**Hand-over after the visit: arm for press-brake tending**

The customer builds loading cells for press brakes and sells them through machine-tool dealers. They want their own floor-standing six-axis arm with a vacuum gripper. It takes blanks off a stack, holds them to the back gauge, follows the bend and stacks the parts. They plan 300 a year.

**Load and reach**
- 30 kg at the tool flange, gripper and sheet together, at 1.6 m from the base axis to the wrist centre.
- Blanks up to 20 kg carried level, and up to 8 kg in any attitude. The smallest blank is 250 x 320 mm. Sheet is oily, and stacks are uneven.

**Motion**
- At least 300° of swing at the base.
- At least 120°/s at the base and 280°/s at the wrist.
- A blank must return to the back gauge within ±0.2 mm.

**Site**
- What is bolted to the floor must fit 650 x 750 mm, cable plugs not counted.
- Dealers set the arm with a light hoist: 400 kg at most, gripper included.
- Scale and dust are everywhere.
- Supply is 400 V three-phase, 7 kW, and air at 5 bar. The customer's control cabinet stands apart, and the arm must plug into it.
- The tool face is ISO 9409-1-100-6-M8, because dealers fit other grippers too.

**Service**
Dealers' fitters carry hand tools only. They must be able to renew lubricant and tension any belts with the arm in place.

**Cost**
Works cost should stay under €15,000. Drives will take most of that, so the rest has to be cheap to tool up.

**Their shop**
They turn, mill, grind, cut and bend sheet, weld, paint and assemble. Regular suppliers do castings of all kinds, forgings, extrusions, mouldings, gears, heat treatment and circuit boards.

The designer's answer:

## What the press asks of the arm

The load case is a blank held upright with the wrist bent sideways. The gripper weighs about 6 kg, so 24 kg of the 30 is left for sheet. The cups' lips lie 456 mm from the wrist centre:

- sheet: 24 × 9.81 × 0.456 = 107 N m
- gripper, at about 0.30 m: 18 N m

The wrist therefore holds 125 N m plus its own weight. The second case is the arm stretched level, which loads the shoulder. The third is a stop at the end of the base's swing.

## Layout choices

The upper arm is 665 mm. The forearm is 825 mm with a 45 mm offset, or 826 mm in a straight line. With the shoulder 110 mm ahead of the base axis, the reach is 110 + 665 + 826 = 1,601 mm.

| Choice | Taken | Rejected, and why |
|---|---|---|
| Base motor | horizontal at the side, by belt and bevel gears | upright on the axis: it fills the centre, where a 40 mm harness has to pass |
| Bevel pair | before the reducer: 0.07 mm of play becomes 0.04 mm at 1.6 m | after it: 0.07 / 67.5 × 1,600 = 1.7 mm |
| Lower arm | one-sided, cranked in under the forearm | forked: a second bearing at each end and more bores to hold in line |
| Wrist motors | in the forearm, 232 and 160 mm from the wrist | at the elbow: saves J3 only 26 N m, but needs nested shafts |
| Arm castings | aluminium | iron: 2.7 times the weight in the same walls, against a 400 kg limit |

## Turning the base round its own cables

J1 uses a hollow cycloidal reducer, 40:1. An 18-tooth pinion drives a 54-tooth crown gear on its input, so the total is 120:1. A steel tube of 44 mm bore leads the harness through. A dog on the turret meets a sleeved pin after 340° of swing. The pin is meant to bend in an overrun and be renewed. Whether it stops the loaded arm from 145°/s has to be worked out, then tried.

## Six drives against their loads

| Axis | Gearing | Motor × gearing, N m | Used: rated / peak, N m | Speed, °/s | Holding load |
|---|---|---|---|---|---|
| J1 | 40 × 3 | 1,716 | 900 / 2,000 | 145 | acceleration only |
| J2 | 161 | 2,302 | 1,225 / 3,000 | 105 | about 1,165 N m, estimated, tool down |
| J3 | 120 | 720 | 575 / 1,500 | 170 | 368 N m from the load, tool straight out, plus the forearm |
| J4 | 80 × 54/39 | 210 | 145 / 300 | 320 | 125 N m plus the wrist |
| J5 | 80 × 30/24 | 240 | 140 / 300 | 320 | 125 N m plus the wrist |
| J6 | 50 | 65 | 45 / 135 | 450 | 24 kg held 190 mm off centre |

Every rated torque lies below what the motor gives through its gearing. Each reducer brings its own output bearing. On J4's bearing, a 24 kg sheet straight ahead puts 24 × 9.81 × 0.961 = 226 N m. The controller keeps the total under 580 N m.

For cost, J1 and J2 use the same type of 3 kW motor, and J4 to J6 share one size of strain wave reducer.

## A wrist that goes together from the side

J5's reducer sits on the inner face of the forearm's far prong. The near prong is a separate side arm, so reducer, wrist and motors all go in sideways. J6 is driven by a belt, a cross shaft on the J5 axis and a mitre pair. J5's motion therefore turns J6 a little, and the controller cancels it.

## Cups for the smallest blank

One ejector feeds all the cups, so every cup must lie on the sheet. Eight 62 mm cups on 156 x 216 mm centres cover 218 x 278 mm.

At 80 kPa each cup pulls about 135 N by its catalogue, so eight pull 1,080 N. We allow half of that square to the sheet, 540 N. A level 24 kg sheet lifted at 1 g needs 24 × 19.6 = 471 N; six cups would allow only 405 N. Along the sheet we allow a quarter, 270 N.

Each stem springs 15 mm for uneven stacks. The cups are nitrile rubber with a tread for oily sheet. If air fails, a check valve holds the sheet until the cups leak; how long that takes on scaly sheet is to be tested.

## What each piece is made of

At 300 a year, sand-casting patterns pay and dies don't. The castings carry 3 mm of machining stock and mostly 1 to 1.5° of draft. Flat and turned pieces need no tooling.

| Pieces | Material | Process |
|---|---|---|
| Pedestal, turret | cast iron | sand-cast, milled |
| Lower arm, elbow, forearm, side arm, wrist | aluminium A356 | sand-cast, milled |
| Floor plate; connector plate, harness bracket | steel S235 | flame-cut and drilled; laser-cut and tapped |
| Thin covers, hatches | aluminium 5052 | laser-cut |
| Belt case, belt cover, battery lid | aluminium 6061 | milled |
| Motor plates, tensioner, gripper plate, cross bars | aluminium 6061 | laser-cut, machined where needed |
| J4 collar and flange, seal ring, wrist cap, J6 bearing housing, spacer | aluminium 6061 | turned |
| Gripper rails | aluminium 6063 | sawn tube |
| Pinion and wrist shafts, stop pin | 42CrMo4 | turned; seal tracks hardened and ground |
| J1 cable tube, tool flange | C45 | turned; the tube's seal track hardened and ground |
| J4 gears, J4 cable tube | 16MnCr5 | hobbed or turned, case-hardened, ground |
| Zero plate, crown shim | stainless 304 | laser-cut |
| Window cap | acetal | turned |
| Battery board | FR4 | circuit board |

Motors, reducers, bevel gears, belts, bearings, seals, connectors and vacuum parts are bought.

## Leads and air

Three connectors and an air union on the pedestal take the cabinet's cables and the air supply. About 1,000 mm of harness lies free through J1, so ±170° twists it by 170° a metre. It loops past J2 and J3 and runs through J4's tube to the wrist motors. Air and the gripper's lead leave the forearm in a conduit, whose loop allows all of J5 and a full turn of J6 either way.

## Building it and looking after it

1. The J1 reducer goes under the turret, and the turret onto the pedestal. Its carrier is bolted from below, so this comes before the floor plate.
2. The J2 reducer, lower arm and J2 motor follow, then the J1 belt drive.
3. The elbow is next, then J4 as a unit built on the bench, then forearm and wrist.
4. Harness, lubricant, covers and gripper finish the arm.

J1, J2, J3 and the mitre pair have ports to fill and empty them, and J4 has a filler, a level plug and, with the forearm level, a drain at the lowest point. Through the level plug alone, the lowest 36 mm of oil would stay in. The J5 and J6 reducers have no ports. The J1 belt has a draw screw and sight holes. The wrist belts lie under screwed covers, and their motors slide in slots. Two M16 threads on the turret take lifting eyes.

## Verdict on the brief

- **30 kg at 1.6 m:** reach is met at 1,601 mm. The loads of J2 to J5 come close to their ratings; J2's and J3's have to be worked out again with the thicker hood and the drum's cover, and all four tested. With the tool straight out J2 would hold about 1,165 + 125 = 1,290 N m, over its 1,225, so beyond about 1,500 mm the full load is allowed only with the tool pointing down.
- **Blanks of 20 kg level:** met by calculation for a lift at 1 g, 392 N against 540 N allowed; swinging as hard is to be tested. **8 kg in any attitude:** to be tested at full acceleration.
- **Smallest blank:** met, 218 x 278 mm covered of its 250 x 320.
- **Swing and speeds:** met, 340° for 300°; 145°/s for 120 at the base and at least 320°/s for 280 at the wrist. At rated torque and top speed J4 would need 810 W from a 600 W motor and J5 782 W from a 750 W one. Gearing losses also take J3's 1,706 W and J6's 353 W past their motors' 1,800 and 400 W, so the controller keeps such moves short.
- **±0.2 mm at the gauge:** to be tested. The bevel pair takes 0.04 mm of it.
- **Floor area:** met, 580 x 670 mm within 650 x 750, or 602 x 670 mm over the fixed halves of the connectors.
- **Mass:** met, 260 kg of arm, about 90 of floor plate and 6 of gripper: 356 kg. That leaves 44 kg below the limit for the parts still to be added.
- **Setting with a hoist:** missed. The folded arm hangs from only two lifting eyes, so it could tip. It needs a third, placed so that the centre of mass hangs below and between all three. That centre has to be worked out for the folded arm with its gripper, and the balance then tested.
- **7 kW at 400 V:** to be tested. All axes at rated torque and top speed would take 8.2 kW, so the controller caps the arm's whole intake, losses included, at 7 kW.
- **Air:** met, the ejector reaches its 80 kPa at 5 bar.
- **Tool face:** met for the bolt circle, threads, recess, pin and outside diameter of ISO 9409-1-100-6-M8. The flange is turned to 125 mm, because grippers that centre on it wouldn't fit one of 120. At both ends of J5, 120° from straight, its rim stays 128 × sin 60° − 62.5 × cos 60° = 79.6 mm from the forearm's middle plane, and the fork reaches 70 mm at most.
- **Cabinet apart, plugged in:** met, by three connectors and an air union.
- **Scale, dust, oily and uneven stacks:** missed at the elbow, and otherwise to be tested. Seals close the gear rooms, but the elbow's drum is open at its end. It needs a cover that closes round the harness, and J3's motor a heat test under it. The cover must clear the harness clip, which stands 50 mm past the drum's end; its shape, and its seal where the harness bends in, have to be worked out.
- **Belts tensioned in place:** met, by J1's draw screw and the slots of the J5 and J6 motors.
- **Lubricant renewed in place:** met for J1, J2, J3, J4 and the mitre pair. Missed for the J5 and J6 reducers, which must come out. Each needs a port to fill and one to empty it; where their cases can be drilled is to be settled with the maker.
- **€15,000:** not costed. Sand castings, untooled plates and shared drives serve it, but the works cost has to be added up from suppliers' prices and shop hours before release.
- **Strength at the elbow's opening stop:** missed. The elbow's hood sees an estimated 161 MPa there, close to the alloy's yield. Its wall must be thickened until a stop at full load and speed stays well below yield, which adds to J2's load. How thick it must be, and what room that leaves the lower arm, has to be worked out, and the hood then tested.

The model lacks the third lifting eye, the drum's cover, the ports of the J5 and J6 reducers and the thicker hood. All must be made before release.

Trade-offs we accept:

- Changing the J1 reducer means lifting the arm off its plate.
- Heavy blanks tilt only slowly, at the pace of the bend. Faster, they could slip off, so the controller caps a 20 kg blank at 2 m/s² while it is tilted. At 63°, the worst tilt, its 20 × 11.81 = 236 N then take 210 of the 270 N allowed along the sheet and 107 of the 540 N square to it, 98% together, so this must be tested on oily sheet.
- Short milled edges on the large castings need deburring by hand.

design.py (build123d, millimetres) builds the pieces and their assembly, and ends with product, the parts list, where each made piece names the folder of its shop programs. Its other words: bodies: what moves as one, the first standing still; joins: how the copies of a body hold; joints: a tree, each at 0 in the pose drawn; stops: copies that meet at the end of a range; couples: gears, screws, belts and cables; springs: their two ends; cables: drawn only; order: each copy with the way it comes from, and how far; show: about six seconds of the product at work; stands: false if it is held, hung or bolted down; mounted: what a wall, door or bench holds; slings: cloth or cord fast to two bodies; yearly: how many are made in a year; spec: the ratings, loads, sizes and flows of such a product; drives: what moves each axis; tools: tool points with their payload. Part 1 of 6:

FILE: design.py
"""Six-axis press-brake tending robot, 30 kg at 1.6 m, with a vacuum gripper of eight sprung cups."""
import math
from bisect import bisect
from functools import cache
from itertools import accumulate
from typing import NamedTuple

from build123d import *


# ---------------------------------------------------------------- axes
SHOULDER_OFFSET, SHOULDER_HEIGHT = 110, 380
ARM_LENGTH, ELBOW_OFFSET, FOREARM_LENGTH, FLANGE_DROP = 665, 45, 825, 145
ARM_LEAN, ELBOW_FOLD, TOOL_TURN = 14, 19, -4

X, Y, Z = Vector(1, 0, 0), Vector(0, 1, 0), Vector(0, 0, 1)
J2_AT = Vector(0, -SHOULDER_OFFSET, SHOULDER_HEIGHT)  # on the turret
J3_AT = Vector(0, 0, ARM_LENGTH)  # on the lower arm
J4_AT = Vector(0, 0, ELBOW_OFFSET)  # on the elbow
ARM = Pos(J2_AT) * Rot(-ARM_LEAN, 0, 0)
ELBOW = ARM * Pos(J3_AT) * Rot(ELBOW_FOLD, 0, 0)
FOREARM = ELBOW * Pos(0, -FOREARM_LENGTH, ELBOW_OFFSET)
WRIST = FOREARM * Rot(ARM_LEAN - ELBOW_FOLD, 0, 0)
TOOL = WRIST * Rot(0, 0, TOOL_TURN)

# ---------------------------------------------------------------- standard sizes
PITCH = {3: 0.5, 4: 0.7, 5: 0.8, 6: 1, 8: 1.25, 10: 1.5, 12: 1.75, 16: 2}
CLEARANCE = {3: 3.4, 4: 4.5, 5: 5.5, 6: 6.6, 8: 9, 10: 11, 12: 13.5, 16: 17.5}
CAP_HEAD = {3: (5.5, 2.5), 4: (7, 3), 5: (8.5, 4), 6: (10, 5), 8: (13, 6), 10: (16, 8), 12: (18, 10), 16: (24, 14)}  # ISO 4762: head, key
BUTTON_HEAD = {4: (7.6, 2.2, 2.5), 5: (9.5, 2.75, 3)}  # ISO 7380: head, height, key
COUNTERBORE = {4: 8, 5: 10, 6: 11, 8: 15, 10: 18, 12: 20, 16: 34}
KEYS = {12: (4, 2.5, 1.8), 14: (5, 3, 2.3), 16: (5, 3, 2.3), 19: (6, 3.5, 2.8), 22: (6, 3.5, 2.8), 28: (8, 4, 3.3)}  # DIN 6885: width, depth in shaft, in hub
STOCK = 3  # machining stock on castings
DRAFT = 1.5
LEAD_IN, EDGE_BREAK = 0.5, 0.3
PLAY, WIDE_PLAY = 0.04, 0.1  # off the diameter of a pilot, and of one that is over 100 or anodised
BEARING_GRIP = 0.01  # k5 on a shaft; every outer ring slides in a seat of H7
PRESS = 0.06  # on the diameter of a pressed tube
DOWEL, DOWEL_SUNK = 6, 6  # the pin that clocks a link, and how deep it stands on each side
OUTPUT_PIN, OUTPUT_PIN_SUNK = DOWEL - 0.02, 10  # in a reducer it is of h8, slides in by hand and is set with retaining compound, so that no press bears on the main bearing
ZERO_PIN = 6  # each axis has two reamed holes, which a gauge pin joins at its zero
SHIM = 0.5  # chosen at assembly
UP = (Align.CENTER, Align.CENTER, Align.MIN)
DOWN = (Align.CENTER, Align.CENTER, Align.MAX)


# ---------------------------------------------------------------- features
class Holes(NamedTuple):
    """A pattern of holes. at: their mouths; way: out of the metal; kind: drill, ream or tap; head: counterbore, diameter and depth; point: a blind hole ends in the drill's."""
    at: list
    way: Vector
    d: float
    depth: float
    kind: str = "drill"
    through: bool = True
    head: tuple = (0, 0)
    pitch: float = 0
    point: bool = False


class Cut(NamedTuple):
    """A milled face, pocket or bore: the outline round these circles (centre on the floor, radius), from the floor along way.
    cored: the diameter that is open already; fit: a seat of H7 with a lead-in; through: it has no floor."""
    circles: list
    way: Vector
    depth: float
    cored: float = 0
    fit: bool = False
    through: bool = False


def facing(at, way):
    return Plane(origin=at, x_dir=Y if abs(way.X) > 0.9 else X, z_dir=way)


def spots(at, way, places):
    return [facing(at, way).from_local_coords((u, v, 0)) for u, v in places]


def polar(r, degrees):
    return r * math.cos(math.radians(degrees)), r * math.sin(math.radians(degrees))


def bolt_circle(at, way, pcd, count, start=0):
    return spots(at, way, [polar(pcd / 2, start + 360 * k / count) for k in range(count)])


def corners(u, v):
    return [(u, v), (-u, v), (-u, -v), (u, -v)]


def clear(at, way, m, depth, sunk=0):
    return Holes(at, way, CLEARANCE[m], depth, head=(COUNTERBORE[m], sunk) if sunk else (0, 0))


def tapped(at, way, m, depth, through=False, pitch=0, head=(0, 0)):
    return Holes(at, way, m, depth, "tap", through, head, pitch or PITCH[m])


def reamed(at, way, d, depth, through=False, point=False):
    return Holes(at, way, d, depth, "ream", through, point=point)


def bore(floor, way, d, depth, cored=0, fit=False, through=False):
    return Cut([(Vector(floor), d / 2)], way, depth, cored, fit, through)


def pocket(floor, way, w, h, r, depth, through=False):
    return Cut([(p, r) for p in spots(floor, way, corners(w / 2 - r, h / 2 - r))], way, depth, through=through)


def slot(a, b, way, d, depth, through=False):
    return Cut([(Vector(a), d / 2), (Vector(b), d / 2)], way, depth, through=through)


def pin_slot(at, way, along, d, depth):
    """It takes a dowel, and holds it only across the slot, so that it doesn't fight the pilot."""
    return slot(*(Vector(at) - way * depth + along.normalized() * side / 2 for side in (-1, 1)), way, d + PLAY, depth)


def flat_circles(cut):
    """The plane of a cut's floor, and its circles in that plane, anticlockwise."""
    plane = facing(cut.circles[0][0], cut.way)
    flat = [(*tuple(plane.to_local_coords(p))[:2], r) for p, r in cut.circles]
    area = sum(a[0] * b[1] - a[1] * b[0] for a, b in zip(flat, flat[1:] + flat[:1]))
    return plane, flat if area >= 0 else flat[::-1]


def wraps(circles):
    """A line drawn taut round circles (u, v, r), anticlockwise; a negative r is hollow. For each: the angles of the normal where it arrives and leaves."""
    leave = [math.atan2(b[1] - a[1], b[0] - a[0]) - math.acos((a[2] - b[2]) / math.dist(a[:2], b[:2])) for a, b in zip(circles, circles[1:] + circles[:1])]
    return [(a, a + (b - a) % math.tau if c[2] > 0 else a - (a - b) % math.tau) for c, a, b in zip(circles, leave[-1:] + leave, leave)]


def outline(circles, plane=Plane.XY, grow=0):
    """That line as a face on a plane, grown all round."""
    circles = [(u, v, r + grow) for u, v, r in circles]
    if len(circles) == 1:
        u, v, r = circles[0]
        return Face(Wire.make_circle(r, plane.shift_origin(plane.from_local_coords((u, v, 0)))))
    arcs = [[plane.from_local_coords((u + r * math.cos(t), v + r * math.sin(t), 0)) for t in (a, (a + b) / 2, b)] for (u, v, r), (a, b) in zip(circles, wraps(circles))]
    return Face(Wire([e for arc, after in zip(arcs, arcs[1:] + arcs[:1]) for e in (Edge.make_three_point_arc(*arc), Edge.make_line(arc[2], after[0]))]))


def oblong(w, h, r, u=0, v=0):
    return [(u + a, v + b, r) for a, b in corners(w / 2 - r, h / 2 - r)]


def drafted(circles, plane, below, above, draft=DRAFT, grow=0):
    """A prism of that outline, with draft both ways from the plane."""
    levels = sorted({-below, 0, above})
    return Solid.make_loft([outline(circles, plane.offset(h), grow - abs(h) * math.tan(math.radians(draft))).outer_wire() for h in levels], ruled=True)


def spun(profile, plane=Plane.XY):
    """The profile [(r, z), ...] turned about the plane's normal."""
    return Solid.revolve(Face(Wire.make_polygon([plane.from_local_coords((r, 0, z)) for r, z in profile])), 360, Axis(plane.origin, plane.z_dir))


def ridge(at, way):
    """What lies beyond a cast face that crosses the parting at x = 0, and falls away from it to both sides by the draft."""
    fall = 200 * math.tan(math.radians(DRAFT))
    points = [Vector(at) + X * x + way * h - X.cross(way) * 200 for x, h in ((0, 0), (200, -fall), (200, 20), (-200, 20), (-200, -fall))]
    return Solid.extrude(Face(Wire.make_polygon(points)), X.cross(way) * 400)


def broken(profile, size=LEAD_IN):
    """A turned profile, anticlockwise, with its square outside corners chamfered."""
    out = []
    for a, b, c in zip(profile[-1:] + profile, profile, profile[1:] + profile[:1]):
        p, q = (Vector(*b) - Vector(*a)).normalized(), (Vector(*c) - Vector(*b)).normalized()
        square = b[0] > 0 and p.cross(q).Z > 0.99
        out += [(b[0] - size * p.X, b[1] - size * p.Y), (b[0] + size * q.X, b[1] + size * q.Y)] if square else [b]
    return out


def cutters(cuts):
    """What milled faces, pockets and bores take away."""
    for cut in cuts:
        plane, circles = flat_circles(cut)
        if cut.fit:
            r = circles[0][2]
            yield spun([(0, 0), (r, 0), (r, cut.depth - LEAD_IN), (r + LEAD_IN, cut.depth), (0, cut.depth)], plane)
        else:
            yield Solid.extrude(outline(circles, plane), cut.way * cut.depth)


def drills(holes):
    """What a pattern of holes takes away. A blind thread is drilled three pitches deeper."""
    r, (head, sunk) = holes.d / 2, holes.head
    profile = [(head / 2, 0), (head / 2, -sunk), (r, -sunk)] if head else [(r, 0)]
    profile += [(r, -holes.depth)]
    if holes.kind == "tap" and not holes.through:
        core = r - holes.pitch / 2
        profile += [(core, -holes.depth), (core, -holes.depth - 3 * holes.pitch)]
    drill = spun([(0, 0), *profile, (0, profile[-1][1] - 0.3 * holes.d * holes.point)])
    return [drill.moved(facing(p, holes.way).location) for p in holes.at]


def seated(holes, lift=0):
    """Where the screws of a pattern lie."""
    return [facing(p + holes.way * (lift - holes.head[1]), holes.way).location for p in holes.at]


def threads(*patterns):
    return [{"male": False, "d": h.d, "pitch": h.pitch, "from": tuple(p), "to": tuple(p - h.way * h.depth)} for h in patterns for p in h.at]


def section(x, y0, y1, z0, z1, n):
    """A link's outline across X, split at z = 0 and drafted from there. n: 2 an ellipse, 5 nearly square."""
    y, half, edges = (y0 + y1) / 2, (y1 - y0) / 2, []
    for high in (z1, z0):
        lean = math.tan(math.radians(DRAFT)) * abs(high)
        turns = [k * math.pi / 400 for k in range(401)]
        rise = [abs(math.sin(t)) ** (2 / n) if 0 < k < 400 else 0 for k, t in enumerate(turns)]
        fine = [Vector(x, y + (half - lean * r) * math.copysign(abs(math.cos(t)) ** (2 / n), math.cos(t)), high * r) for t, r in zip(turns, rise)]
        run = [0, *accumulate((b - a).length for a, b in zip(fine, fine[1:]))]
        marks = [(bisect(run, s := run[-1] * k / 12) - 1, s) for k in range(1, 12)]
        points = [fine[0], *(fine[i] + (fine[i + 1] - fine[i]) * ((s - run[i]) / (run[i + 1] - run[i])) for i, s in marks), fine[-1]]
        ways = [Vector(0, -lean, way * high).normalized() * (run[-1] / 12) for way in (1, -1)]
        edges.append(Edge.make_spline(points, ways, parameters=list(range(13)), scale=False))
    return Wire(edges)


def lofted(rows, wall=0, count=12):
    """A smooth limb along y through rows (y, z0, z1, x0, x1, n), at even steps on curves that never overshoot; with wall, the room inside."""
    rows = [(y, z0 + wall, z1 - wall, x0 + wall, x1 - wall, n) for y, z0, z1, x0, x1, n in rows]
    rates = [[(v - u) / (b[0] - a[0]) for u, v in zip(a, b)] for a, b in zip(rows, rows[1:])]
    slopes = [rates[0], *([2 * p * q / (p + q) if p * q > 0 else 0 for p, q in zip(a, b)] for a, b in zip(rates, rates[1:])), rates[-1]]
    sections = []
    for i in range(count):
        y = rows[0][0] + (rows[-1][0] - rows[0][0]) * i / (count - 1)
        k = min(bisect([r[0] for r in rows], y), len(rows) - 1) - 1
        h = rows[k + 1][0] - rows[k][0]
        t = (y - rows[k][0]) / h
        row = [(1 + 2 * t) * (1 - t) ** 2 * a + t * (1 - t) ** 2 * h * p + t * t * (3 - 2 * t) * b + t * t * (t - 1) * h * q for a, b, p, q in zip(rows[k], rows[k + 1], slopes[k], slopes[k + 1])]
        sections.append(Plane.YZ * section(*row))
    return Solid.make_loft(sections)


def machined(blank, cuts=None, holes=None):
    """A casting or a turned or cut blank, with its milled features and then its holes."""
    with BuildPart() as piece:
        add(blank)
        for cutter in cutters((cuts or {}).values()):
            add(cutter, mode=Mode.SUBTRACT)
        for pattern in (holes or {}).values():
            add(drills(pattern), mode=Mode.SUBTRACT)
    return piece.part


def turned(profile):
    with BuildPart() as piece:
        with BuildSketch(Plane.XZ):
            Polygon(*profile, align=None)
        revolve(axis=Axis.Z)
    return piece.part


# ---------------------------------------------------------------- bought drives
class Servo(NamedTuple):
    """An AC servo motor with brake and absolute encoder. Its flange lies on z = 0 and its shaft points to +z."""
    frame: float
    corner: float  # across the cut corners
    flange: float
    body: float
    cap: tuple  # encoder and brake cap: diameter, length
    pilot: tuple
    pcd: float
    m: int
    shaft: tuple
    plugs: tuple  # power and encoder: x, y, z of each mouth
    plug_way: tuple
    plug_d: float
    tapped_flange: bool = False


class Reducer(NamedTuple):
    """A reducer with its own output bearing. Its flange seats on z = 0, the pilot lies below and the output above."""
    od: float
    flange: float
    screws: tuple  # circle, count, thread, first angle
    pilot: tuple  # diameter, depth
    body: tuple  # diameter, height
    output: tuple  # diameter, height
    output_screws: tuple  # circle, count, thread, first angle, depth
    pin: tuple  # the dowel in the output: radius, angle
    shaft: float  # the input, where it passes through
    floor: float = 2  # where the output begins
    sunk: float = 0
    hollow: bool = True
    face_ring: float = 0  # mean diameter of the O-ring in the output face


BIG_SERVO = Servo(160, 216, 18, 152, (84, 20), (110, 4), 180, 10, (28, 37), ((62, 96, -132), (62, 96, -100)), (1, 0, 0), 24)
J3_SERVO = Servo(130, 166, 12, 135, (70, 18), (110, 4), 145, 8, (22, 42), ((22, 46, -168), (22, -46, -168)), (0, 0, -1), 22)
J4_SERVO = Servo(60, 80, 7, 116, (56, 24), (50, 3), 70, 4, (14, 26), ((1.5, 37, -112), (-14, 37, -112)), (0, 0, -1), 13)
J5_SERVO = Servo(80, 102, 9, 72, (64, 50), (70, 3), 90, 5, (19, 35), ((43, 9, -80), (43, -9, -80)), (1, 0, 0), 12, True)
J6_SERVO = Servo(60, 80, 7, 80, (56, 25), (50, 3), 70, 4, (14, 35), ((-8, 37, -58), (8, 37, -58)), (0, 0, 1), 11, True)
J1_GEAR = Reducer(250, 30, (230, 12, 10, 15), (210, 15), (210, 48), (180, 56), (140, 12, 12, 15, 24), (70, 0), 90, face_ring=108)
J2_GEAR = Reducer(221, 28, (204, 16, 10, 0), (186, 15), (186, 58), (160, 65), (130, 12, 12, 0, 22), (65, 15), 45, face_ring=80)
J3_GEAR = Reducer(183, 22, (166, 16, 8, 0), (150, 17), (148, 40), (130, 47), (92, 16, 8, 0, 16), (58, 0), 35, face_ring=60)
J4_GEAR = Reducer(147, 11, (132, 12, 5, 0), (115, 32.5), (115, 21), (97, 25), (72, 12, 5, 0, 7.5), (36, 15), 44, face_ring=56)
J5_GEAR = Reducer(138, 27, (124, 12, 5, 15), (110, 15), (138, 27), (92, 30), (72, 8, 6, 22.5, 12), (36, 0), 14, sunk=6, hollow=False, face_ring=85)
J6_GEAR = Reducer(133, 18, (121, 16, 5, 0), (96, 5), (110, 35), (89, 38), (77, 8, 6, 22.5, 12), (38.5, 0), 24, floor=8, hollow=False)
J1_RATIO, J2_RATIO, J3_RATIO, J4_RATIO, J5_RATIO, J6_RATIO = 40, 161, 121, 80, 80, 50
J6_RINGS = {"J6 seat ring": (105, 0), "J6 back ring": (43, -J6_GEAR.pilot[1])}  # O-rings in the faces of its case: mean diameter, height
RUNNING_GAP = 0.45
CORD, CORD_SQUEEZE, GROOVE_W = 2, 0.4, 2.6  # O-rings and their grooves
SEAL_NOSE = 20  # degrees of the cone that opens a seal's lip; each track is hardened and ground
PLUG_D, PLUG_L, PLUG_THREAD, GREASE_WAY = 10, 8, 11, 6  # taper plugs DIN 906 M10 x 1; each room of grease or oil has a way in and a way out


def case_screws(gear, at, way):
    pcd, count, _, start = gear.screws
    return bolt_circle(at, way, pcd, count, start)


def output_screws(gear, at, way):
    pcd, count, _, start, _ = gear.output_screws
    return bolt_circle(at, way, pcd, count, start)


def output_pin(gear, at, way):
    return spots(at, way, [polar(*gear.pin)])[0]


def clocking(gear, at, way):
    """The slot in the link that lies on a reducer's output; way: out of that output."""
    pin = output_pin(gear, at, way)
    return pin_slot(pin, -way, pin - Vector(at), DOWEL, DOWEL_SUNK + 0.5)


def plug_port(at, way, depth=PLUG_THREAD, **more):
    return tapped(at, way, PLUG_D, depth, pitch=1, **more)


def motor_screws(servo, at, way):
    return bolt_circle(at, way, servo.pcd, 4, 45)


# ---------------------------------------------------------------- floor plate and pedestal
PLATE_W, PLATE_L, PLATE_T, PLATE_CORNER, PLATE_CHAMFER = 580, 670, 30, 35, 1
ANCHORS, FOOT_BOLTS = corners(255, 290), corners(175, 180)
FOOT_DOWELS, FOOT_DOWEL = [(0, -200), (0, 200)], 12
FOOT_W, FOOT_L, FOOT_R, FOOT_TOP, FOOT_EDGE = 412, 432, 34, 60, 2
CONE_R, CONE_NECK_R, CONE_KNEE, PEDESTAL_TOP = 192, 154, 135, 152
TURRET_Z = 155  # the turret's underside and the J1 reducer's seat
J1_FACE = TURRET_Z - J1_GEAR.output[1]  # the reducer's carrier stands here
DECK_UNDER, WELL_R = 80, 131
BOX_BACK, BOX_FRONT, BOX_W, BOX_TOP, BOX_WALL = 178, 268, 244, 164, 13
BOX_PLAN = oblong(BOX_FRONT - BOX_BACK + STOCK + 7, BOX_W + 4, 9, (BOX_FRONT + BOX_BACK + STOCK - 1) / 2)  # as cast, at the parting
RIB_T, RIB_REACH = 12, 222
LID_IN, LID_OUT, LID_ANGLE, LID_T, LID_CORNER = 198, 260, 27, 16, 8
PANEL_W, PANEL_H, PANEL_T, PANEL_Z = 232, 122, 4, 101
SIZE_6B, SIZE_10B = (80, 70, 48, 60, 44), (93, 83, 60, 73, 57)  # lengths of a heavy-duty connector: flange, between its screws, window, hood, insert
SOCKETS = [(-34, 12, SIZE_6B), (22, 12, SIZE_6B), (78, 6, SIZE_10B)]  # upright: power for J1 and J2, power for J3 to J6, signals
SOCKET_SCREWS_APART = 32
AIR_THREAD, AIR_NUT_T, AIR_INSIDE = 14, 4, 16
AIR_PORTS = [(-90, 6), (-90, 34), (-90, -22), (-72, -8)]  # the first feeds the gripper and the third drains J1's grease; the others are spare
PANEL_SCREWS = [(u, v) for u in (-110, 110) for v in (-50, 0, 50)]
BOARD_W, BOARD_H, BOARD_T, BOARD_AT, BOARD_LIFT = 100, 34, 1.6, (10, -29), 8
BOARD_HOLES, BOARD_CORNER, BOARD_IN, BOARD_OUT = corners(45.5, 12.5), 2, -10, -38  # the last two: its sockets
EARTH_AT, EARTH_LEAN = Vector(244, -BOX_W / 2 + 3, 78), -40
J1_STOP_AT, STOP_PIN, STOP_SUNK, STOP_SLEEVE, STOP_BOSS = Vector(-168, 0, 135), (20, 70), 31, (26, 36), 70
STOP_NECK = 16  # the pin is tough, and thinner where it stands free: an overrun bends it there, and it is renewed
J1_ZERO_R, J1_DRAIN_AT = 163, Vector(0, -38, DECK_UNDER)
J1_TUBE_OD, J1_TUBE_ID, J1_TUBE_NOSE, J1_TUBE_TOP = 50, 44, 46.4, 225
TUBE_BUSH, DECK_BUSH = (J1_TUBE_ID, 41, 54, 3, 8), (54, 41, 62, 5, 7)  # they line both mouths of the harness's way: hole, bore, flange, its height, length
LABEL_ANGLES, LABEL_W, LABEL_H, LABEL_T = (-64, -122), 52, 70, 1

PLATE_HOLES = {
    "anchors": clear(spots((0, 0, PLATE_T), Z, ANCHORS), Z, 16, PLATE_T),
    "foot": tapped(spots((0, 0, PLATE_T), Z, FOOT_BOLTS), Z, 16, PLATE_T, through=True),
    "tooling": clear(spots((0, 0, PLATE_T), Z, corners(160, 130)[::2]), Z, 6, PLATE_T),  # under the pedestal's foot
    "dowels": reamed(spots((0, 0, PLATE_T), Z, FOOT_DOWELS), Z, FOOT_DOWEL, FOOT_DOWEL, point=True)}
PEDESTAL_CUTS = {
    "underside": pocket((32, 0, PLATE_T), -Z, 500, 456, 20, STOCK + 1),
    "dowel slot": pin_slot((*FOOT_DOWELS[1], PLATE_T), -Z, Y, FOOT_DOWEL, FOOT_DOWEL + 1),
    "screw seat": bore((0, 0, DECK_UNDER), -Z, 170, STOCK + 1, cored=40),
    "deck": bore((0, 0, J1_FACE + 3), Z, J1_GEAR.output[0] + 36, STOCK + 1, cored=40),
    "carrier seat": bore((0, 0, J1_FACE), Z, J1_GEAR.output[0], 3, cored=40, fit=True),
    "clocking": clocking(J1_GEAR, Z * J1_FACE, -Z),
    "tube seat": bore((0, 0, DECK_UNDER), Z, J1_TUBE_OD, J1_FACE - DECK_UNDER, cored=40, fit=True, through=True),
    "tube mouth": bore((0, 0, DECK_UNDER + 3), -Z, J1_TUBE_OD, 3, cored=40, fit=True, through=True),
    "stop seat": bore(J1_STOP_AT, Z, STOP_SLEEVE[0] + 8, PEDESTAL_TOP - J1_STOP_AT.Z + 1),
    "lid face": pocket(((BOX_BACK + BOX_FRONT) / 2, 0, BOX_TOP), Z, 120, 270, 10, STOCK + 1),
    "battery window": pocket((226, 0, BOX_TOP - 14), Z, 42, 104, 9, 14, through=True),
    "panel face": pocket((BOX_FRONT, 0, 100), X, 270, 170, 10, 9),
    "panel window": pocket((BOX_FRONT - BOX_WALL - 3, 0, PANEL_Z), X, 204, 100, 9, BOX_WALL + 3, through=True),
    "earth seat": slot(EARTH_AT, EARTH_AT + X.rotate(Axis.Y, -EARTH_LEAN) * 30, -Y, 16, 8)}
LID_SCREWS = [Vector(*polar((LID_IN + LID_OUT) / 2, a), BOX_TOP) for a in (-21, 21)]
PEDESTAL_HOLES = {
    "foot": clear(spots((0, 0, FOOT_TOP + 1), Z, FOOT_BOLTS), Z, 16, FOOT_TOP + 1 - PLATE_T, sunk=3),
    "carrier": clear(output_screws(J1_GEAR, (0, 0, DECK_UNDER), -Z), -Z, 12, J1_FACE - DECK_UNDER),
    "tooling": clear(bolt_circle((0, 0, J1_FACE + 5), Z, 236, 8, 22.5), Z, 6, J1_FACE + 5 - DECK_UNDER),
    "dowel": reamed([Vector(*FOOT_DOWELS[0], PLATE_T)], -Z, FOOT_DOWEL, FOOT_DOWEL + 1),
    "stop": reamed([J1_STOP_AT], Z, STOP_PIN[0], STOP_SUNK),
    "zero": reamed([Vector(J1_ZERO_R, 0, PEDESTAL_TOP - 4)], Z, ZERO_PIN, 10, point=True),
    "drain": plug_port([J1_DRAIN_AT], -Z, J1_FACE - DECK_UNDER, through=True),
    "lid": tapped(LID_SCREWS, Z, 5, 7.5),
    "panel": tapped(spots((BOX_FRONT, 0, PANEL_Z), X, PANEL_SCREWS), X, 5, 9),
    "earth": tapped([EARTH_AT], -Y, 5, 7)}

# ---------------------------------------------------------------- turret and J1 drive
SKIRT_R, SKIRT_TOP, SKIRT_FLAT = 150, 232, -129
RING_R, RING_BACK, RING_BAND, RING_FRONT, RING_RIM_R, RING_MOUTH_R = 142, -30, 14, 92, 127, 115
J2_SEAT, J2_PILOT_END, J2_ROOM_END, J2_ROOM_D, J2_MOTOR_X = -5, 12, 22, 150, 40
PINION_Z, PINION_BOSS, PINION_BOSS_END = 215, (100, 74, 14), -36
BEVEL_MODULE, BEVEL_PINION, BEVEL_WHEEL, BEVEL_FACE = 2.5, 18, 54, 20
PINION_BACK, PINION_COLLAR, PINION_BEARING, PINION_SHOULDER = -78, -93, -106, -136  # along x
J1_INPUT_TOP, J1_INPUT_PCD, J1_ROOF = 175, 74, 215
J1_BELT = (8, 20, 50, 22, 22)  # pitch, width, teeth, teeth of the driven pulley and of the motor's
J1_TAKE_UP = (-2, 4)  # how far the motor goes down to take the belt, and up to tension it
CASE_W, CASE_T, CASE_FLOOR, MOTOR_PLATE_T = 104, 32, 6, 12
BUFFER_W, BUFFER_L, BUFFER_T = 42, 44, 8
BUFFER_STEM, BUFFER_STEMS = (6, 10), [(0, -10), (0, 10)]  # each pad is pushed straight into two holes
J2_FORWARD, J2_BACK = 92, 65  # from upright; a degree further, the arm's lugs lie flat on the buffers
FRONT_LUG_ANGLE = 54
J2_BUFFERS = [(FRONT_LUG_ANGLE + J2_FORWARD + 1, -4, 16, 168), (-J2_BACK - 1, 2, 87, 212)]  # angle from upright, x, offset of the lug's face, radius
HORN_BLEND = 50  # radius at the root of the rear stop lug
J2_ZERO_ANGLE, J2_ZERO_X, FINGER, FINGER_END, CHEEK_END = 155, -108, (20, 17, 157), -122, -74  # the zero finger: width, thickness, radius
J1_DOG, J1_DOG_R = (30, 36, 50), 156  # width, depth, height
HAUNCH_UNDER, HAUNCH_REACH = 177, 70  # over the pin's top the dog spreads into the skirt
P_CLIP, LEAD_CLIP = (40, 15, 2.8, 29), (18, 15, 2.8, 18)  # for the harness and for J2's two leads: bundle, band, wall, from its axis to the screw
DECK_CLIP = Pos(0, 0, SKIRT_TOP + 1) * Rot(0, -DRAFT, 0) * Pos(-62, 84, 0) * Rot(0, 0, 257)
HORN_CLIP = facing((BUFFER_W / 2 + J2_BUFFERS[1][1] + 4, 45, 320), X).location * Rot(0, 0, -43)  # on the side of the rear stop lug
SKIRT_PORT = Plane(origin=(*polar(SKIRT_R, 120), 200), z_dir=(*polar(1, 120), 0))  # J1's grease goes in over the reducer and leaves under it
ZERO_PAD_ANGLE, GREASE_ANGLE = 84, 56


def pitch_radii(belt):
    return [belt[0] * teeth / math.tau for teeth in belt[3:]]


def belt_centres(belt):
    (first, second), free = pitch_radii(belt), belt[0] * (belt[2] - sum(belt[3:]) / 2)
    return (free + math.sqrt(free**2 - 8 * (first - second) ** 2)) / 4


def buffer_seat(angle, x, offset, radius):
    """The face of a J2 stop lug, looking the way that the arm's dog comes from."""
    return Plane(Pos(J2_AT) * Rot(angle, 0, 0) * facing((x, offset, radius), Y if angle > 0 else -Y).location)


def horn_root(offset):
    """The hollow in which the face of the rear stop lug runs into the ring."""
    sunk = RING_R - 4
    angle = math.degrees(math.acos((offset - HORN_BLEND) / (sunk + HORN_BLEND)))
    return [(*polar(sunk - 6, angle), 5), (*polar(sunk + HORN_BLEND, angle), -HORN_BLEND)]


def buffer_holes(seat):
    return Holes([seat.from_local_coords((u, v, 0)) for u, v in BUFFER_STEMS], seat.z_dir, BUFFER_STEM[0], BUFFER_STEM[1] + 1, through=False, point=True)


def clip_thread(place, clip):
    return tapped([(place * Pos(-clip[3], 0, 0)).position], Plane(place).z_dir, 6, 12)


def ring_port(angle, x, radius):
    return Plane(Pos(J2_AT) * Rot(angle, 0, 0) * Pos(x, 0, radius))


J1_MOTOR_Z = PINION_Z + belt_centres(J1_BELT)
CASE_BOLTS = corners(42, 22)
CASE_BOTTOM, CASE_TOP, CASE_POCKET = PINION_Z - 39, J1_MOTOR_Z + 110, 66
PLATE_BOLTS = [(side * y, z) for y, z in ((43, PINION_Z), (32, CASE_TOP - 17)) for side in (-1, 1)]
GREASE_PORT, ZERO_PORT = ring_port(GREASE_ANGLE, 18, RING_R - 4), ring_port(ZERO_PAD_ANGLE, 76, RING_R - 2)
FINGER_PORT = ring_port(J2_ZERO_ANGLE, J2_ZERO_X, FINGER[2] + FINGER[1] / 2 + 1)
EYES = [ring_port(-34, 22, RING_R - 7), Plane((70, 92, SKIRT_TOP - 3))]  # seats for two eyebolts DIN 580 M16, which lift the folded robot
EYE_SEAT, EYE_THREAD = 38, 30
TURRET_CUTS = {
    "underside": bore((0, 0, TURRET_Z), -Z, 2 * SKIRT_R + 60, 8, cored=190),
    "J1 pilot": bore((0, 0, TURRET_Z + J1_GEAR.pilot[1] + 2), -Z, J1_GEAR.pilot[0], J1_GEAR.pilot[1] + 2, cored=190, fit=True),
    "roof": bore((0, 0, J1_ROOF), -Z, 88, STOCK + 2, cored=40),
    "tube seal seat": bore((0, 0, J1_ROOF + 8), -Z, 72, 8, cored=40, fit=True),
    "cable way": bore((0, 0, SKIRT_TOP + 6), -Z, DECK_BUSH[0], SKIRT_TOP - J1_ROOF - 2, through=True),
    "ring face": bore(J2_AT + X * RING_BACK, -X, 2 * RING_R + 3, STOCK + 1, cored=J2_GEAR.od),
    "J2 seat": bore(J2_AT + X * J2_SEAT, -X, J2_GEAR.od + 8, J2_SEAT - RING_BACK + 1, cored=170),
    "J2 pilot": bore(J2_AT + X * J2_PILOT_END, -X, J2_GEAR.pilot[0], J2_PILOT_END - J2_SEAT, cored=130, fit=True),
    "grease room": bore(J2_AT + X * J2_ROOM_END, -X, J2_ROOM_D, J2_ROOM_END - J2_PILOT_END),
    "belt case face": pocket((SKIRT_FLAT, 0, 205), -X, 170, 120, 10, 5),
    "outer bearing seat": bore((PINION_BEARING, 0, PINION_Z), -X, 62, PINION_BEARING - SKIRT_FLAT, fit=True),
    "inner bearing seat": bore((-46, 0, PINION_Z), -X, 52, -46 - PINION_BEARING, fit=True),
    "motor face": bore(J2_AT + X * J2_MOTOR_X, X, BIG_SERVO.corner + 4, STOCK + 4),
    "motor pilot": bore(J2_AT + X * (J2_MOTOR_X - 5), X, BIG_SERVO.pilot[0], 5, fit=True),
    "input seal seat": bore(J2_AT + X * (J2_MOTOR_X - 14), X, 62, 9, fit=True),
    "input way": bore(J2_AT + X * J2_ROOM_END, X, 50, 4, through=True),
    **{f"eye {k}": bore(p.origin, p.z_dir, EYE_SEAT, 8) for k, p in enumerate(EYES)}}
TURRET_HOLES = {
    "J1 case": tapped(case_screws(J1_GEAR, (0, 0, TURRET_Z), -Z), -Z, 10, 18),
    "J2 case": tapped(case_screws(J2_GEAR, J2_AT + X * J2_SEAT, -X), -X, 10, 15),
    "belt case": tapped(spots((SKIRT_FLAT, 0, PINION_Z), -X, CASE_BOLTS), -X, 8, 18),
    "motor": tapped(motor_screws(BIG_SERVO, J2_AT + X * J2_MOTOR_X, X), X, 10, 16),
    "grease way": Holes([GREASE_PORT.origin], GREASE_PORT.z_dir, GREASE_WAY, 66, through=False),
    "grease": plug_port([GREASE_PORT.origin + GREASE_PORT.z_dir * 5], GREASE_PORT.z_dir, PLUG_THREAD + 5, head=(16, 5)),
    "skirt port": plug_port([SKIRT_PORT.origin], SKIRT_PORT.z_dir),
    "skirt way": Holes([SKIRT_PORT.origin], SKIRT_PORT.z_dir, GREASE_WAY, 52),
    "J1 zero": reamed([Vector(0, J1_ZERO_R, TURRET_Z + J1_DOG[2] - 2)], Z, ZERO_PIN, J1_DOG[2] - 2, through=True),
    "J2 zero": reamed([FINGER_PORT.origin], FINGER_PORT.z_dir, ZERO_PIN, FINGER[1] + 2, through=True),
    **{f"eye {k}": tapped([p.origin], p.z_dir, 16, EYE_THREAD) for k, p in enumerate(EYES)},
    "clip on the deck": clip_thread(DECK_CLIP, P_CLIP),
    "clip on the lug": clip_thread(HORN_CLIP, LEAD_CLIP),
    "zero": tapped([ZERO_PORT.origin + ZERO_PORT.z_dir * 3], ZERO_PORT.z_dir, 8, 14, head=(14, 3)),
    **{f"buffer {k}": buffer_holes(buffer_seat(*b)) for k, b in enumerate(J2_BUFFERS)}}

# ---------------------------------------------------------------- lower arm, about J2 with z toward J3
HUB_R, HUB_FAR, HUB_NEAR, ARM_WALL, ARM_EDGE, ARM_PARTING = 141, -125, -32, 10, 6, -42
ARM_FRONT = -70
ARM_SIDE = [(0, 0, HUB_R), (-548, 190, 700), (0, ARM_LENGTH, 103), (ARM_FRONT - 40, 562, -40), (ARM_FRONT - 400, 290, -400)]
CRANK_FROM, CRANK_TO, CRANK_NEAR, CRANK_FAR = 205, 560, 42, -52
HEAD_R, HEAD_FAR, HEAD_NEAR, HEAD_BORE = 110, -124, 45, 99
J2_FACE = J2_SEAT - J2_GEAR.output[1]
HUB_WALL, HUB_MOUTH, HUB_RECESS, HUB_COVER_D, COVER_T = 20, 115, 116, 256, 2.5
HUB_SCREW_ANGLES = range(56, 277, 55)
GREASE_PIPE = (14, 34)  # across flats, length: it brings J2's grease outlet through the cover
J3_SEAT = -95
ARM_ROOM_FLOOR = Plane(Pos(0, 0, 69) * Rot(-11, 0, 0))  # the core reaches down into both wedges beside the hub, so that the walls stay even
REAR_LUG = (62, 212, 32, 40, 28)  # y, z, width, height, x of the end
LUG_WEB, LUG_BLEND = (60, 18), 6  # behind the rear lug a web ties both walls of the arm together
FRONT_LUG = (45, 166, 42, 42, 10)
FOLD_LIMIT, OPEN_LIMIT = 63, -87  # from square; half a degree further, the elbow lies flat on a buffer
FOLDED, OPENED = (Pos(J3_AT) * Rot(angle, 0, 0) for angle in (FOLD_LIMIT + 0.5, OPEN_LIMIT - 0.5))  # the elbow at its stops
J3_PAD, ANVIL, HOOD_END = (26, 40), Vector(62, -172, -36), 20  # the faces of the elbow that meet the buffers: under its nose, and the end of its hood
OPEN_LUG_FACE, OPEN_LUG_W = HOOD_END + BUFFER_T, 44  # as the opened elbow sees it
J3_LUG = (ANVIL.Y, ANVIL.Z - BUFFER_T - 17.5, 44, 34, 76)  # as the folded elbow sees it
TYPE_PLATE, TYPE_PLATE_AT = (62, 30), Vector(-76, ARM_FRONT + 1, 250)
ARM_EARTH_AT = Vector(-92, 147.5, 245)
ARM_HATCH, ARM_HATCH_W, ARM_HATCH_SEAT = ((-70, 280), (-30, 460)), 82, ARM_FRONT + 2.5
ARM_WINDOW_W, ARM_WINDOW_L = 50, 100  # under the cover: it takes a flat hand, and is short and round-ended because J1 twists the arm
ARM_INLET, ARM_OUTLET, GROMMET_D = Vector(-78, 148, 190), Vector(-62, 66, 490), 50


def hatch_corners(inset):
    (x0, z0), (x1, z1) = ARM_HATCH
    at = lambda z: x0 + (x1 - x0) * (z - z0) / (z1 - z0)
    half = ARM_HATCH_W / 2 - inset
    return [Vector(at(z) + side * half, ARM_HATCH_SEAT, z) for side, z in ((-1, z0 + inset), (1, z0 + inset), (1, z1 - inset), (-1, z1 - inset))]


def window_ends():
    low, high = (Vector(x, ARM_HATCH_SEAT, z) for x, z in ARM_HATCH)
    return [(low + high) / 2 + (high - low).normalized() * side * (ARM_WINDOW_L - ARM_WINDOW_W) / 2 for side in (-1, 1)]


HATCH_SCREWS = hatch_corners(7) + [(a + b) / 2 for a, b in zip(hatch_corners(7)[:2], hatch_corners(7)[:1:-1])]
J3_BUFFERS = [Plane(FOLDED * Pos(J3_LUG[4], ANVIL.Y, J3_LUG[1] + J3_LUG[3] / 2) * Rot(0, 1, 0) * Pos(ANVIL.X - J3_LUG[4], 0, 0)),
              Plane(OPENED * facing((ARM_PARTING, OPEN_LUG_FACE, HEAD_R + 14), -Y).location * Rot(0, 0, 90))]
HUB_ZERO = Plane(Rot(J2_ZERO_ANGLE, 0, 0) * Pos(J2_ZERO_X, 0, HUB_R))
J3_ZERO_X = -60
ARM_CUTS = {
    "hub face": bore((J2_FACE + 4, 0, 0), X, J2_GEAR.body[0] + 10, STOCK + 2),
    "hub rim": bore(X * HUB_NEAR, X, 2 * RING_R + 4, STOCK + 1, cored=2 * HUB_MOUTH - 2),
    "J2 pilot": bore((J2_FACE, 0, 0), X, J2_GEAR.output[0], 4, fit=True),
    "clocking": clocking(J2_GEAR, X * J2_FACE, -X),
    "head face": bore(J3_AT + X * HEAD_NEAR, X, 2 * HEAD_R + 8, STOCK + 1, cored=190),
    "J3 seat": bore(J3_AT + X * J3_SEAT, X, J3_GEAR.od + 5, STOCK + 3, cored=140),
    "J3 pilot": bore(J3_AT + X * (J3_SEAT - J3_GEAR.pilot[1] - 1), X, J3_GEAR.pilot[0], J3_GEAR.pilot[1] + 1, cored=120, fit=True),
    "hub cover seat": bore((HUB_FAR + 5, 0, 0), -X, HUB_COVER_D + 1, 7, cored=220),
    "screw seat": bore((J2_FACE - HUB_WALL, 0, 0), -X, 160, STOCK + 1),
    "cable outlet": bore(ARM_OUTLET + X * 20, -X, GROMMET_D, 40, through=True),
    "cover seat": Cut([(p, 7) for p in hatch_corners(6)], -Y, 6),
    "cover window": slot(*(p + Y * 12 for p in window_ends()), -Y, ARM_WINDOW_W, 12, through=True),
    "type plate seat": pocket(TYPE_PLATE_AT, -Y, TYPE_PLATE[0] + 4, TYPE_PLATE[1] + 4, 6.5, 6),
    "earth seat": slot(ARM_EARTH_AT, ARM_EARTH_AT + X * 30, Y, 16, 4),
    "cable inlet": bore(ARM_INLET - Y * 12, Y, GROMMET_D, 18, through=True)}
ARM_HOLES = {
    "J2 output": clear(output_screws(J2_GEAR, (J2_FACE - HUB_WALL, 0, 0), -X), -X, 12, HUB_WALL),
    "tooling": clear(bolt_circle((J2_FACE + 4 + STOCK, 0, 0), X, 210, 4, 45), X, 6, HUB_WALL + 4),
    "hub cover": tapped([Vector(HUB_FAR + 5, *polar(HUB_COVER_D / 2 - 6, a)) for a in HUB_SCREW_ANGLES], -X, 4, 10),
    "J3 case": tapped(case_screws(J3_GEAR, J3_AT + X * J3_SEAT, X), X, 8, 15),
    "J2 plug": plug_port([X * (J2_FACE - HUB_WALL)], -X, HUB_WALL, through=True),
    "J3 plugs": plug_port([J3_AT + X * HEAD_FAR + Z * side * 40 for side in (1, -1)], -X, through=True),
    "hatch": tapped(HATCH_SCREWS, -Y, 4, 7),
    "earth": tapped([ARM_EARTH_AT], Y, 5, ARM_WALL, through=True),
    "J2 zero": reamed([HUB_ZERO.origin], HUB_ZERO.z_dir, ZERO_PIN, 10, point=True),
    "J3 zero": reamed([J3_AT + Vector(J3_ZERO_X, 0, HEAD_R)], Z, ZERO_PIN, 7, point=True),
    **{f"buffer {k}": buffer_holes(p) for k, p in enumerate(J3_BUFFERS)}}

# ---------------------------------------------------------------- elbow, about J3 with the forearm toward -y
DRUM_R, DRUM_FAR, DRUM_STEP, DRUM_FRONT, DRUM_RIM_R, MOUTH_R = 130, -76, 48, 147, 120, 108
HOOD_R, SLEEVE_R, MOTOR_ROOM_R, ELBOW_WALL = 114, 95, 86, 8
HOOD_BLEND = 45  # radius in which the hood's end runs into the drum
J3_FACE = J3_SEAT + J3_GEAR.output[1]
J3_MOTOR_X = -23
NOSE_FACE, NOSE_BOSS, COLLAR_R, COLLAR_FRONT = -304, -258, 89, -358
NOSE = [(-268, -39, 129, -84, 84, 2.1), (-238, -38, 130, -79, 81, 3.6), (-190, -37, 130, -77, 86, 5), (-120, -36, 129, -74, 102, 5), (-24, -30, 122, -70, 112, 5)]
J4_SEAT, J4_SPIGOT, J4_SPIGOT_END, J4_PLATE_T = -320, 146, -262, 8
J4_MODULE, J4_WHEEL, J4_PINION, J4_FACE_W, J4_INPUT_END = 1, 54, 39, 10, -39.5
J4_CENTRES = J4_MODULE * (J4_WHEEL + J4_PINION) / 2
J4_PINION_ROOM = J4_MODULE * (J4_PINION + 2) + 2
J4_TUBE_OD, J4_TUBE_ID, J4_TUBE_NOSE = 30, 26, 27.3
J4_BUSH = (J4_TUBE_ID, 24, 27, 1.5, 8)
COLLAR_PCD = 162
DRUM_CLIP, DRUM_CLIP_D, DRUM_CLIP_TAB = Pos(DRUM_FRONT, 0, 0) * Rot(76, 0, 0) * Pos(0, 0, 91), 24, 25.5  # where the harness enters the drum
BRACKET_T, BRACKET_FEET, BRACKET_CLIP_AT = 4, [polar(115, a) for a in (-8, 22)], (62, 22)  # a plate on the drum's rim; its clip holds the whole harness before the J3 and J4 leads branch off
BRACKET_CLIP = Pos(*BRACKET_CLIP_AT, BRACKET_T) * Rot(0, 0, -90)
DRUM_TAPER = math.atan2(DRUM_R - 1.5 - DRUM_RIM_R, DRUM_FRONT - DRUM_STEP - 6)
DRUM_PLUG = (8, 6, 3)  # they shut three holes in the drum's underside: hole, length, head
DRUM_PLUGS = [Plane(Rot(angle, 0, 0) * Pos(x, 0, DRUM_RIM_R + (DRUM_FRONT - x) * math.tan(DRUM_TAPER)) * Rot(0, math.degrees(DRUM_TAPER), 0)) for x, angle in ((68, 142), (110, 153), (134, 153))]
COLLAR_ANGLES = (22.5, 60, 120, 157.5, 202.5, 247.5, 292.5, 337.5)  # from +x over the top; none where the motor passes


def collar_screws(y):
    return [J4_AT + Vector(u, y, v) for u, v in (polar(COLLAR_PCD / 2, a) for a in COLLAR_ANGLES)]


OIL_ANGLES, OIL_Y = (42, -20, -90), -274  # the J4 gears' filler, level and drain plugs, from +x over the top
OIL_WAYS = [Vector(u, 0, v) for u, v in (polar(1, a) for a in OIL_ANGLES)]
J4_ROOM_END, MOTOR_WAY, MOTOR_WAY_END = J4_SPIGOT_END + J4_PLATE_T + 5.5, 63, -242
HATCH_SIZE, HATCH_CORNERS = (76, 62, 4), corners(31, 24)  # the hatches over the plugs of the J4 and J6 motors
NOSE_HATCH_AT, NOSE_PAD = Vector(-80, -162, 80), (HATCH_SIZE[0] + 2, HATCH_SIZE[1] + 2, 8)
NOSE_PANEL, NOSE_PANEL_AT = (120, 70), Plane(Pos(92, -185, 52) * Rot(0, 0, -8) * Plane.YZ.location)
J3_WASHER = (8.4, 16, 1.6)
ELBOW_CUTS = {
    "motor face": bore(X * J3_MOTOR_X, X, J3_SERVO.corner + 3, STOCK + 2),
    "motor pilot": bore(X * (J3_MOTOR_X - 5), X, J3_SERVO.pilot[0], 5, fit=True),
    "seal seat": bore(X * (J3_MOTOR_X - 16), X, 52, 11, fit=True),
    "input way": bore(X * (J3_FACE - 1), X, 40, J3_MOTOR_X - 15 - J3_FACE, through=True),
    "sleeve face": bore(X * (J3_FACE - 3), -X, 2 * SLEEVE_R + 4, STOCK + 1),
    "J3 pilot": bore(X * J3_FACE, -X, J3_GEAR.output[0], 3, fit=True),
    "clocking": clocking(J3_GEAR, X * J3_FACE, X),
    "hatch face": pocket(NOSE_HATCH_AT, -X, HATCH_SIZE[0] + 10, HATCH_SIZE[1] + 10, 7, STOCK + 1),
    "hatch window": pocket(NOSE_HATCH_AT + X * 18, -X, 50, 36, 7, 18, through=True),
    "nose face": bore(J4_AT + Y * NOSE_FACE, -Y, 2 * COLLAR_R + 8, STOCK + 3, cored=130),
    "collar pilot": bore(J4_AT + Y * J4_ROOM_END, -Y, J4_SPIGOT, J4_ROOM_END - NOSE_FACE, cored=130, fit=True),
    "motor way": pocket(J4_AT + Vector(0, MOTOR_WAY_END, J4_CENTRES), -Y, MOTOR_WAY, MOTOR_WAY, 8, MOTOR_WAY_END - NOSE_FACE, through=True)}
ELBOW_HOLES = {
    "J3 output": clear(output_screws(J3_GEAR, X * (J3_MOTOR_X - 5), X), X, 8, J3_MOTOR_X - 5 - J3_FACE)._replace(head=(J3_WASHER[1] + 0.5, 10.5)),
    "motor": tapped(motor_screws(J3_SERVO, X * J3_MOTOR_X, X), X, 8, 16),
    "collar": tapped(collar_screws(NOSE_FACE), -Y, 6, 14),
    "clip": tapped([(DRUM_CLIP * Pos(0, 0, DRUM_CLIP_TAB)).position], X, 4, 8),
    "bracket": tapped(spots(X * DRUM_FRONT, X, BRACKET_FEET), X, 4, 8),
    **{f"plug {k}": Holes([p.origin + p.z_dir], p.z_dir, DRUM_PLUG[0], 15) for k, p in enumerate(DRUM_PLUGS)},
    "hatch": tapped(spots(NOSE_HATCH_AT, -X, HATCH_CORNERS), -X, 4, 7),
    "zero": reamed([Vector(J3_ZERO_X, 0, DRUM_R)], Z, ZERO_PIN, DRUM_R - HOOD_R, through=True),
    **{f"port {k}": Holes([J4_AT + Y * OIL_Y + way * COLLAR_R], way, PLUG_D + 2, COLLAR_R - J4_SPIGOT / 2 + 1) for k, way in enumerate(OIL_WAYS)}}

# ---------------------------------------------------------------- forearm, about the wrist centre with the elbow toward +y
FORK_R, FORK_END, FORK_END_R = 69, 240, 57
FORK = [(0, 0, FORK_R), (FORK_END, 0, FORK_END_R)]

FORK_FAR, TRAY_FLOOR, J5_SEAT, FORK_SPLIT, FORK_NEAR, CROTCH = -89, -75, -60, 35, 73, 120
FORK_RIM, BAY_HALF, ROOT_BORE = 11, 46, 47
ROOT = [(262, -52, 52, -54, 54, 4), (330, -56, 56, -58, 58, 4), (385, -62, 62, -63, 63, 3.2), (425, -76, 76, -76, 76, 2.2), (446, -81, 81, -81, 81, 2)]
ROOT_R, ROOT_FLANGE, ROOT_FACE, ROOT_FLAT, ROOT_PCD, ROOT_PILOT = 83, 443, 461, 58, 136, 104
WINDOW_AT, WINDOW_D, WINDOW_SEAT, WINDOW_CAP_T = Vector(0, 342, 6), 64, 43, 12
CAP_MOUTH_D, CAP_CONE_FOOT = 65.5, 51  # the cap's O-ring passes the mouth freely, and a cone squeezes it into the bore (ISO 3601-2)
CAP_CONE_TOP = CAP_CONE_FOOT + (CAP_MOUTH_D - WINDOW_D) / 2 / math.tan(math.radians(SEAL_NOSE))
CAP_CONE = [(WINDOW_D / 2, CAP_CONE_FOOT), (CAP_MOUTH_D / 2, CAP_CONE_TOP)]
J5_BELT, J6_BELT = (5, 15, 120, 30, 24), (5, 15, 88, 24, 24)
J5_MOTOR_Y, J6_MOTOR_Y, BELT_TAKE_UP = belt_centres(J5_BELT), belt_centres(J6_BELT), 1.5
J5_WASHER, J6_WASHER = (5.3, 15, 2), (4.3, 12, 1.6)  # DIN 7349; they bridge the motors' slots
BELT_COVER_T, BELT_COVER_FLOOR = 10, 3  # the far cover is a dish over the J5 belt
J5_LIMIT = 120
SIDE_FLOOR = 49
SIDE_TRAY_W, SIDE_TRAY_END = 56, J6_MOTOR_Y - J6_SERVO.frame / 2  # up to its motor the J6 belt's tray is narrow, and leaves a wall beside the scoops for the wrist's barrel
COVER_INSETS, SIDE_BEVEL = (4.5, 1.5), 5  # from the fork's edge, at the wrist and at the far end; the side arm is bevelled round the cover
BEVEL_FOOT = [(y, z, r - less + 0.5 + SIDE_BEVEL) for (y, z, r), less in zip(FORK, COVER_INSETS)]
COVER_SCREWS = [(-56.5, 0), (36, -55.5), (158, -52), (FORK_END + 49.5, 0), (158, 52), (36, 55.5)]
SIDE_SCREWS = [(y, s * z) for y, z in ((134, 53.5), (176, 52), (218, 51)) for s in (-1, 1)]
SIDE_DOWEL_AT = Vector(FORK_SPLIT, 197, 52)  # the side arm centres on the wrist bearing, and this dowel only keeps it from turning
ROOT_DOWEL, J4_ZERO_Y = polar(ROOT_PCD / 2, 45), ROOT_FACE - 8
TOP_HATCH_AT, CABLE_LUG_TOP = Vector(-42, 156, 63), Vector(0, 322, 67)
WRIST_PLATE = (38, 34)
WRIST_PLATE_AT = TOP_HATCH_AT + Vector(-18, HATCH_SIZE[1] / 2 + 6 + WRIST_PLATE[1] / 2, 0)
TOP_PAD_L, TOP_PAD_X, TOP_PAD_Y = HATCH_SIZE[1] + WRIST_PLATE[1] + 10, (-84, 4), TOP_HATCH_AT.Y + WRIST_PLATE[1] / 2 + 3


def across(x, places):
    return [Vector(x, y, z) for y, z in places]


def root_screws(y):
    return spots((0, y, 0), -Y, [polar(ROOT_PCD / 2, side + step) for side in (0, 90, 180, 270) for step in (-15, 0, 15)])


def take_up(at, way, d, depth, through=True):
    return slot(at - Y * BELT_TAKE_UP, at + Y * BELT_TAKE_UP, way, d, depth, through)


def fork_face(x, way, grow, depth):
    return Cut([(Vector(x, y, z), r + grow) for y, z, r in FORK], way, depth)
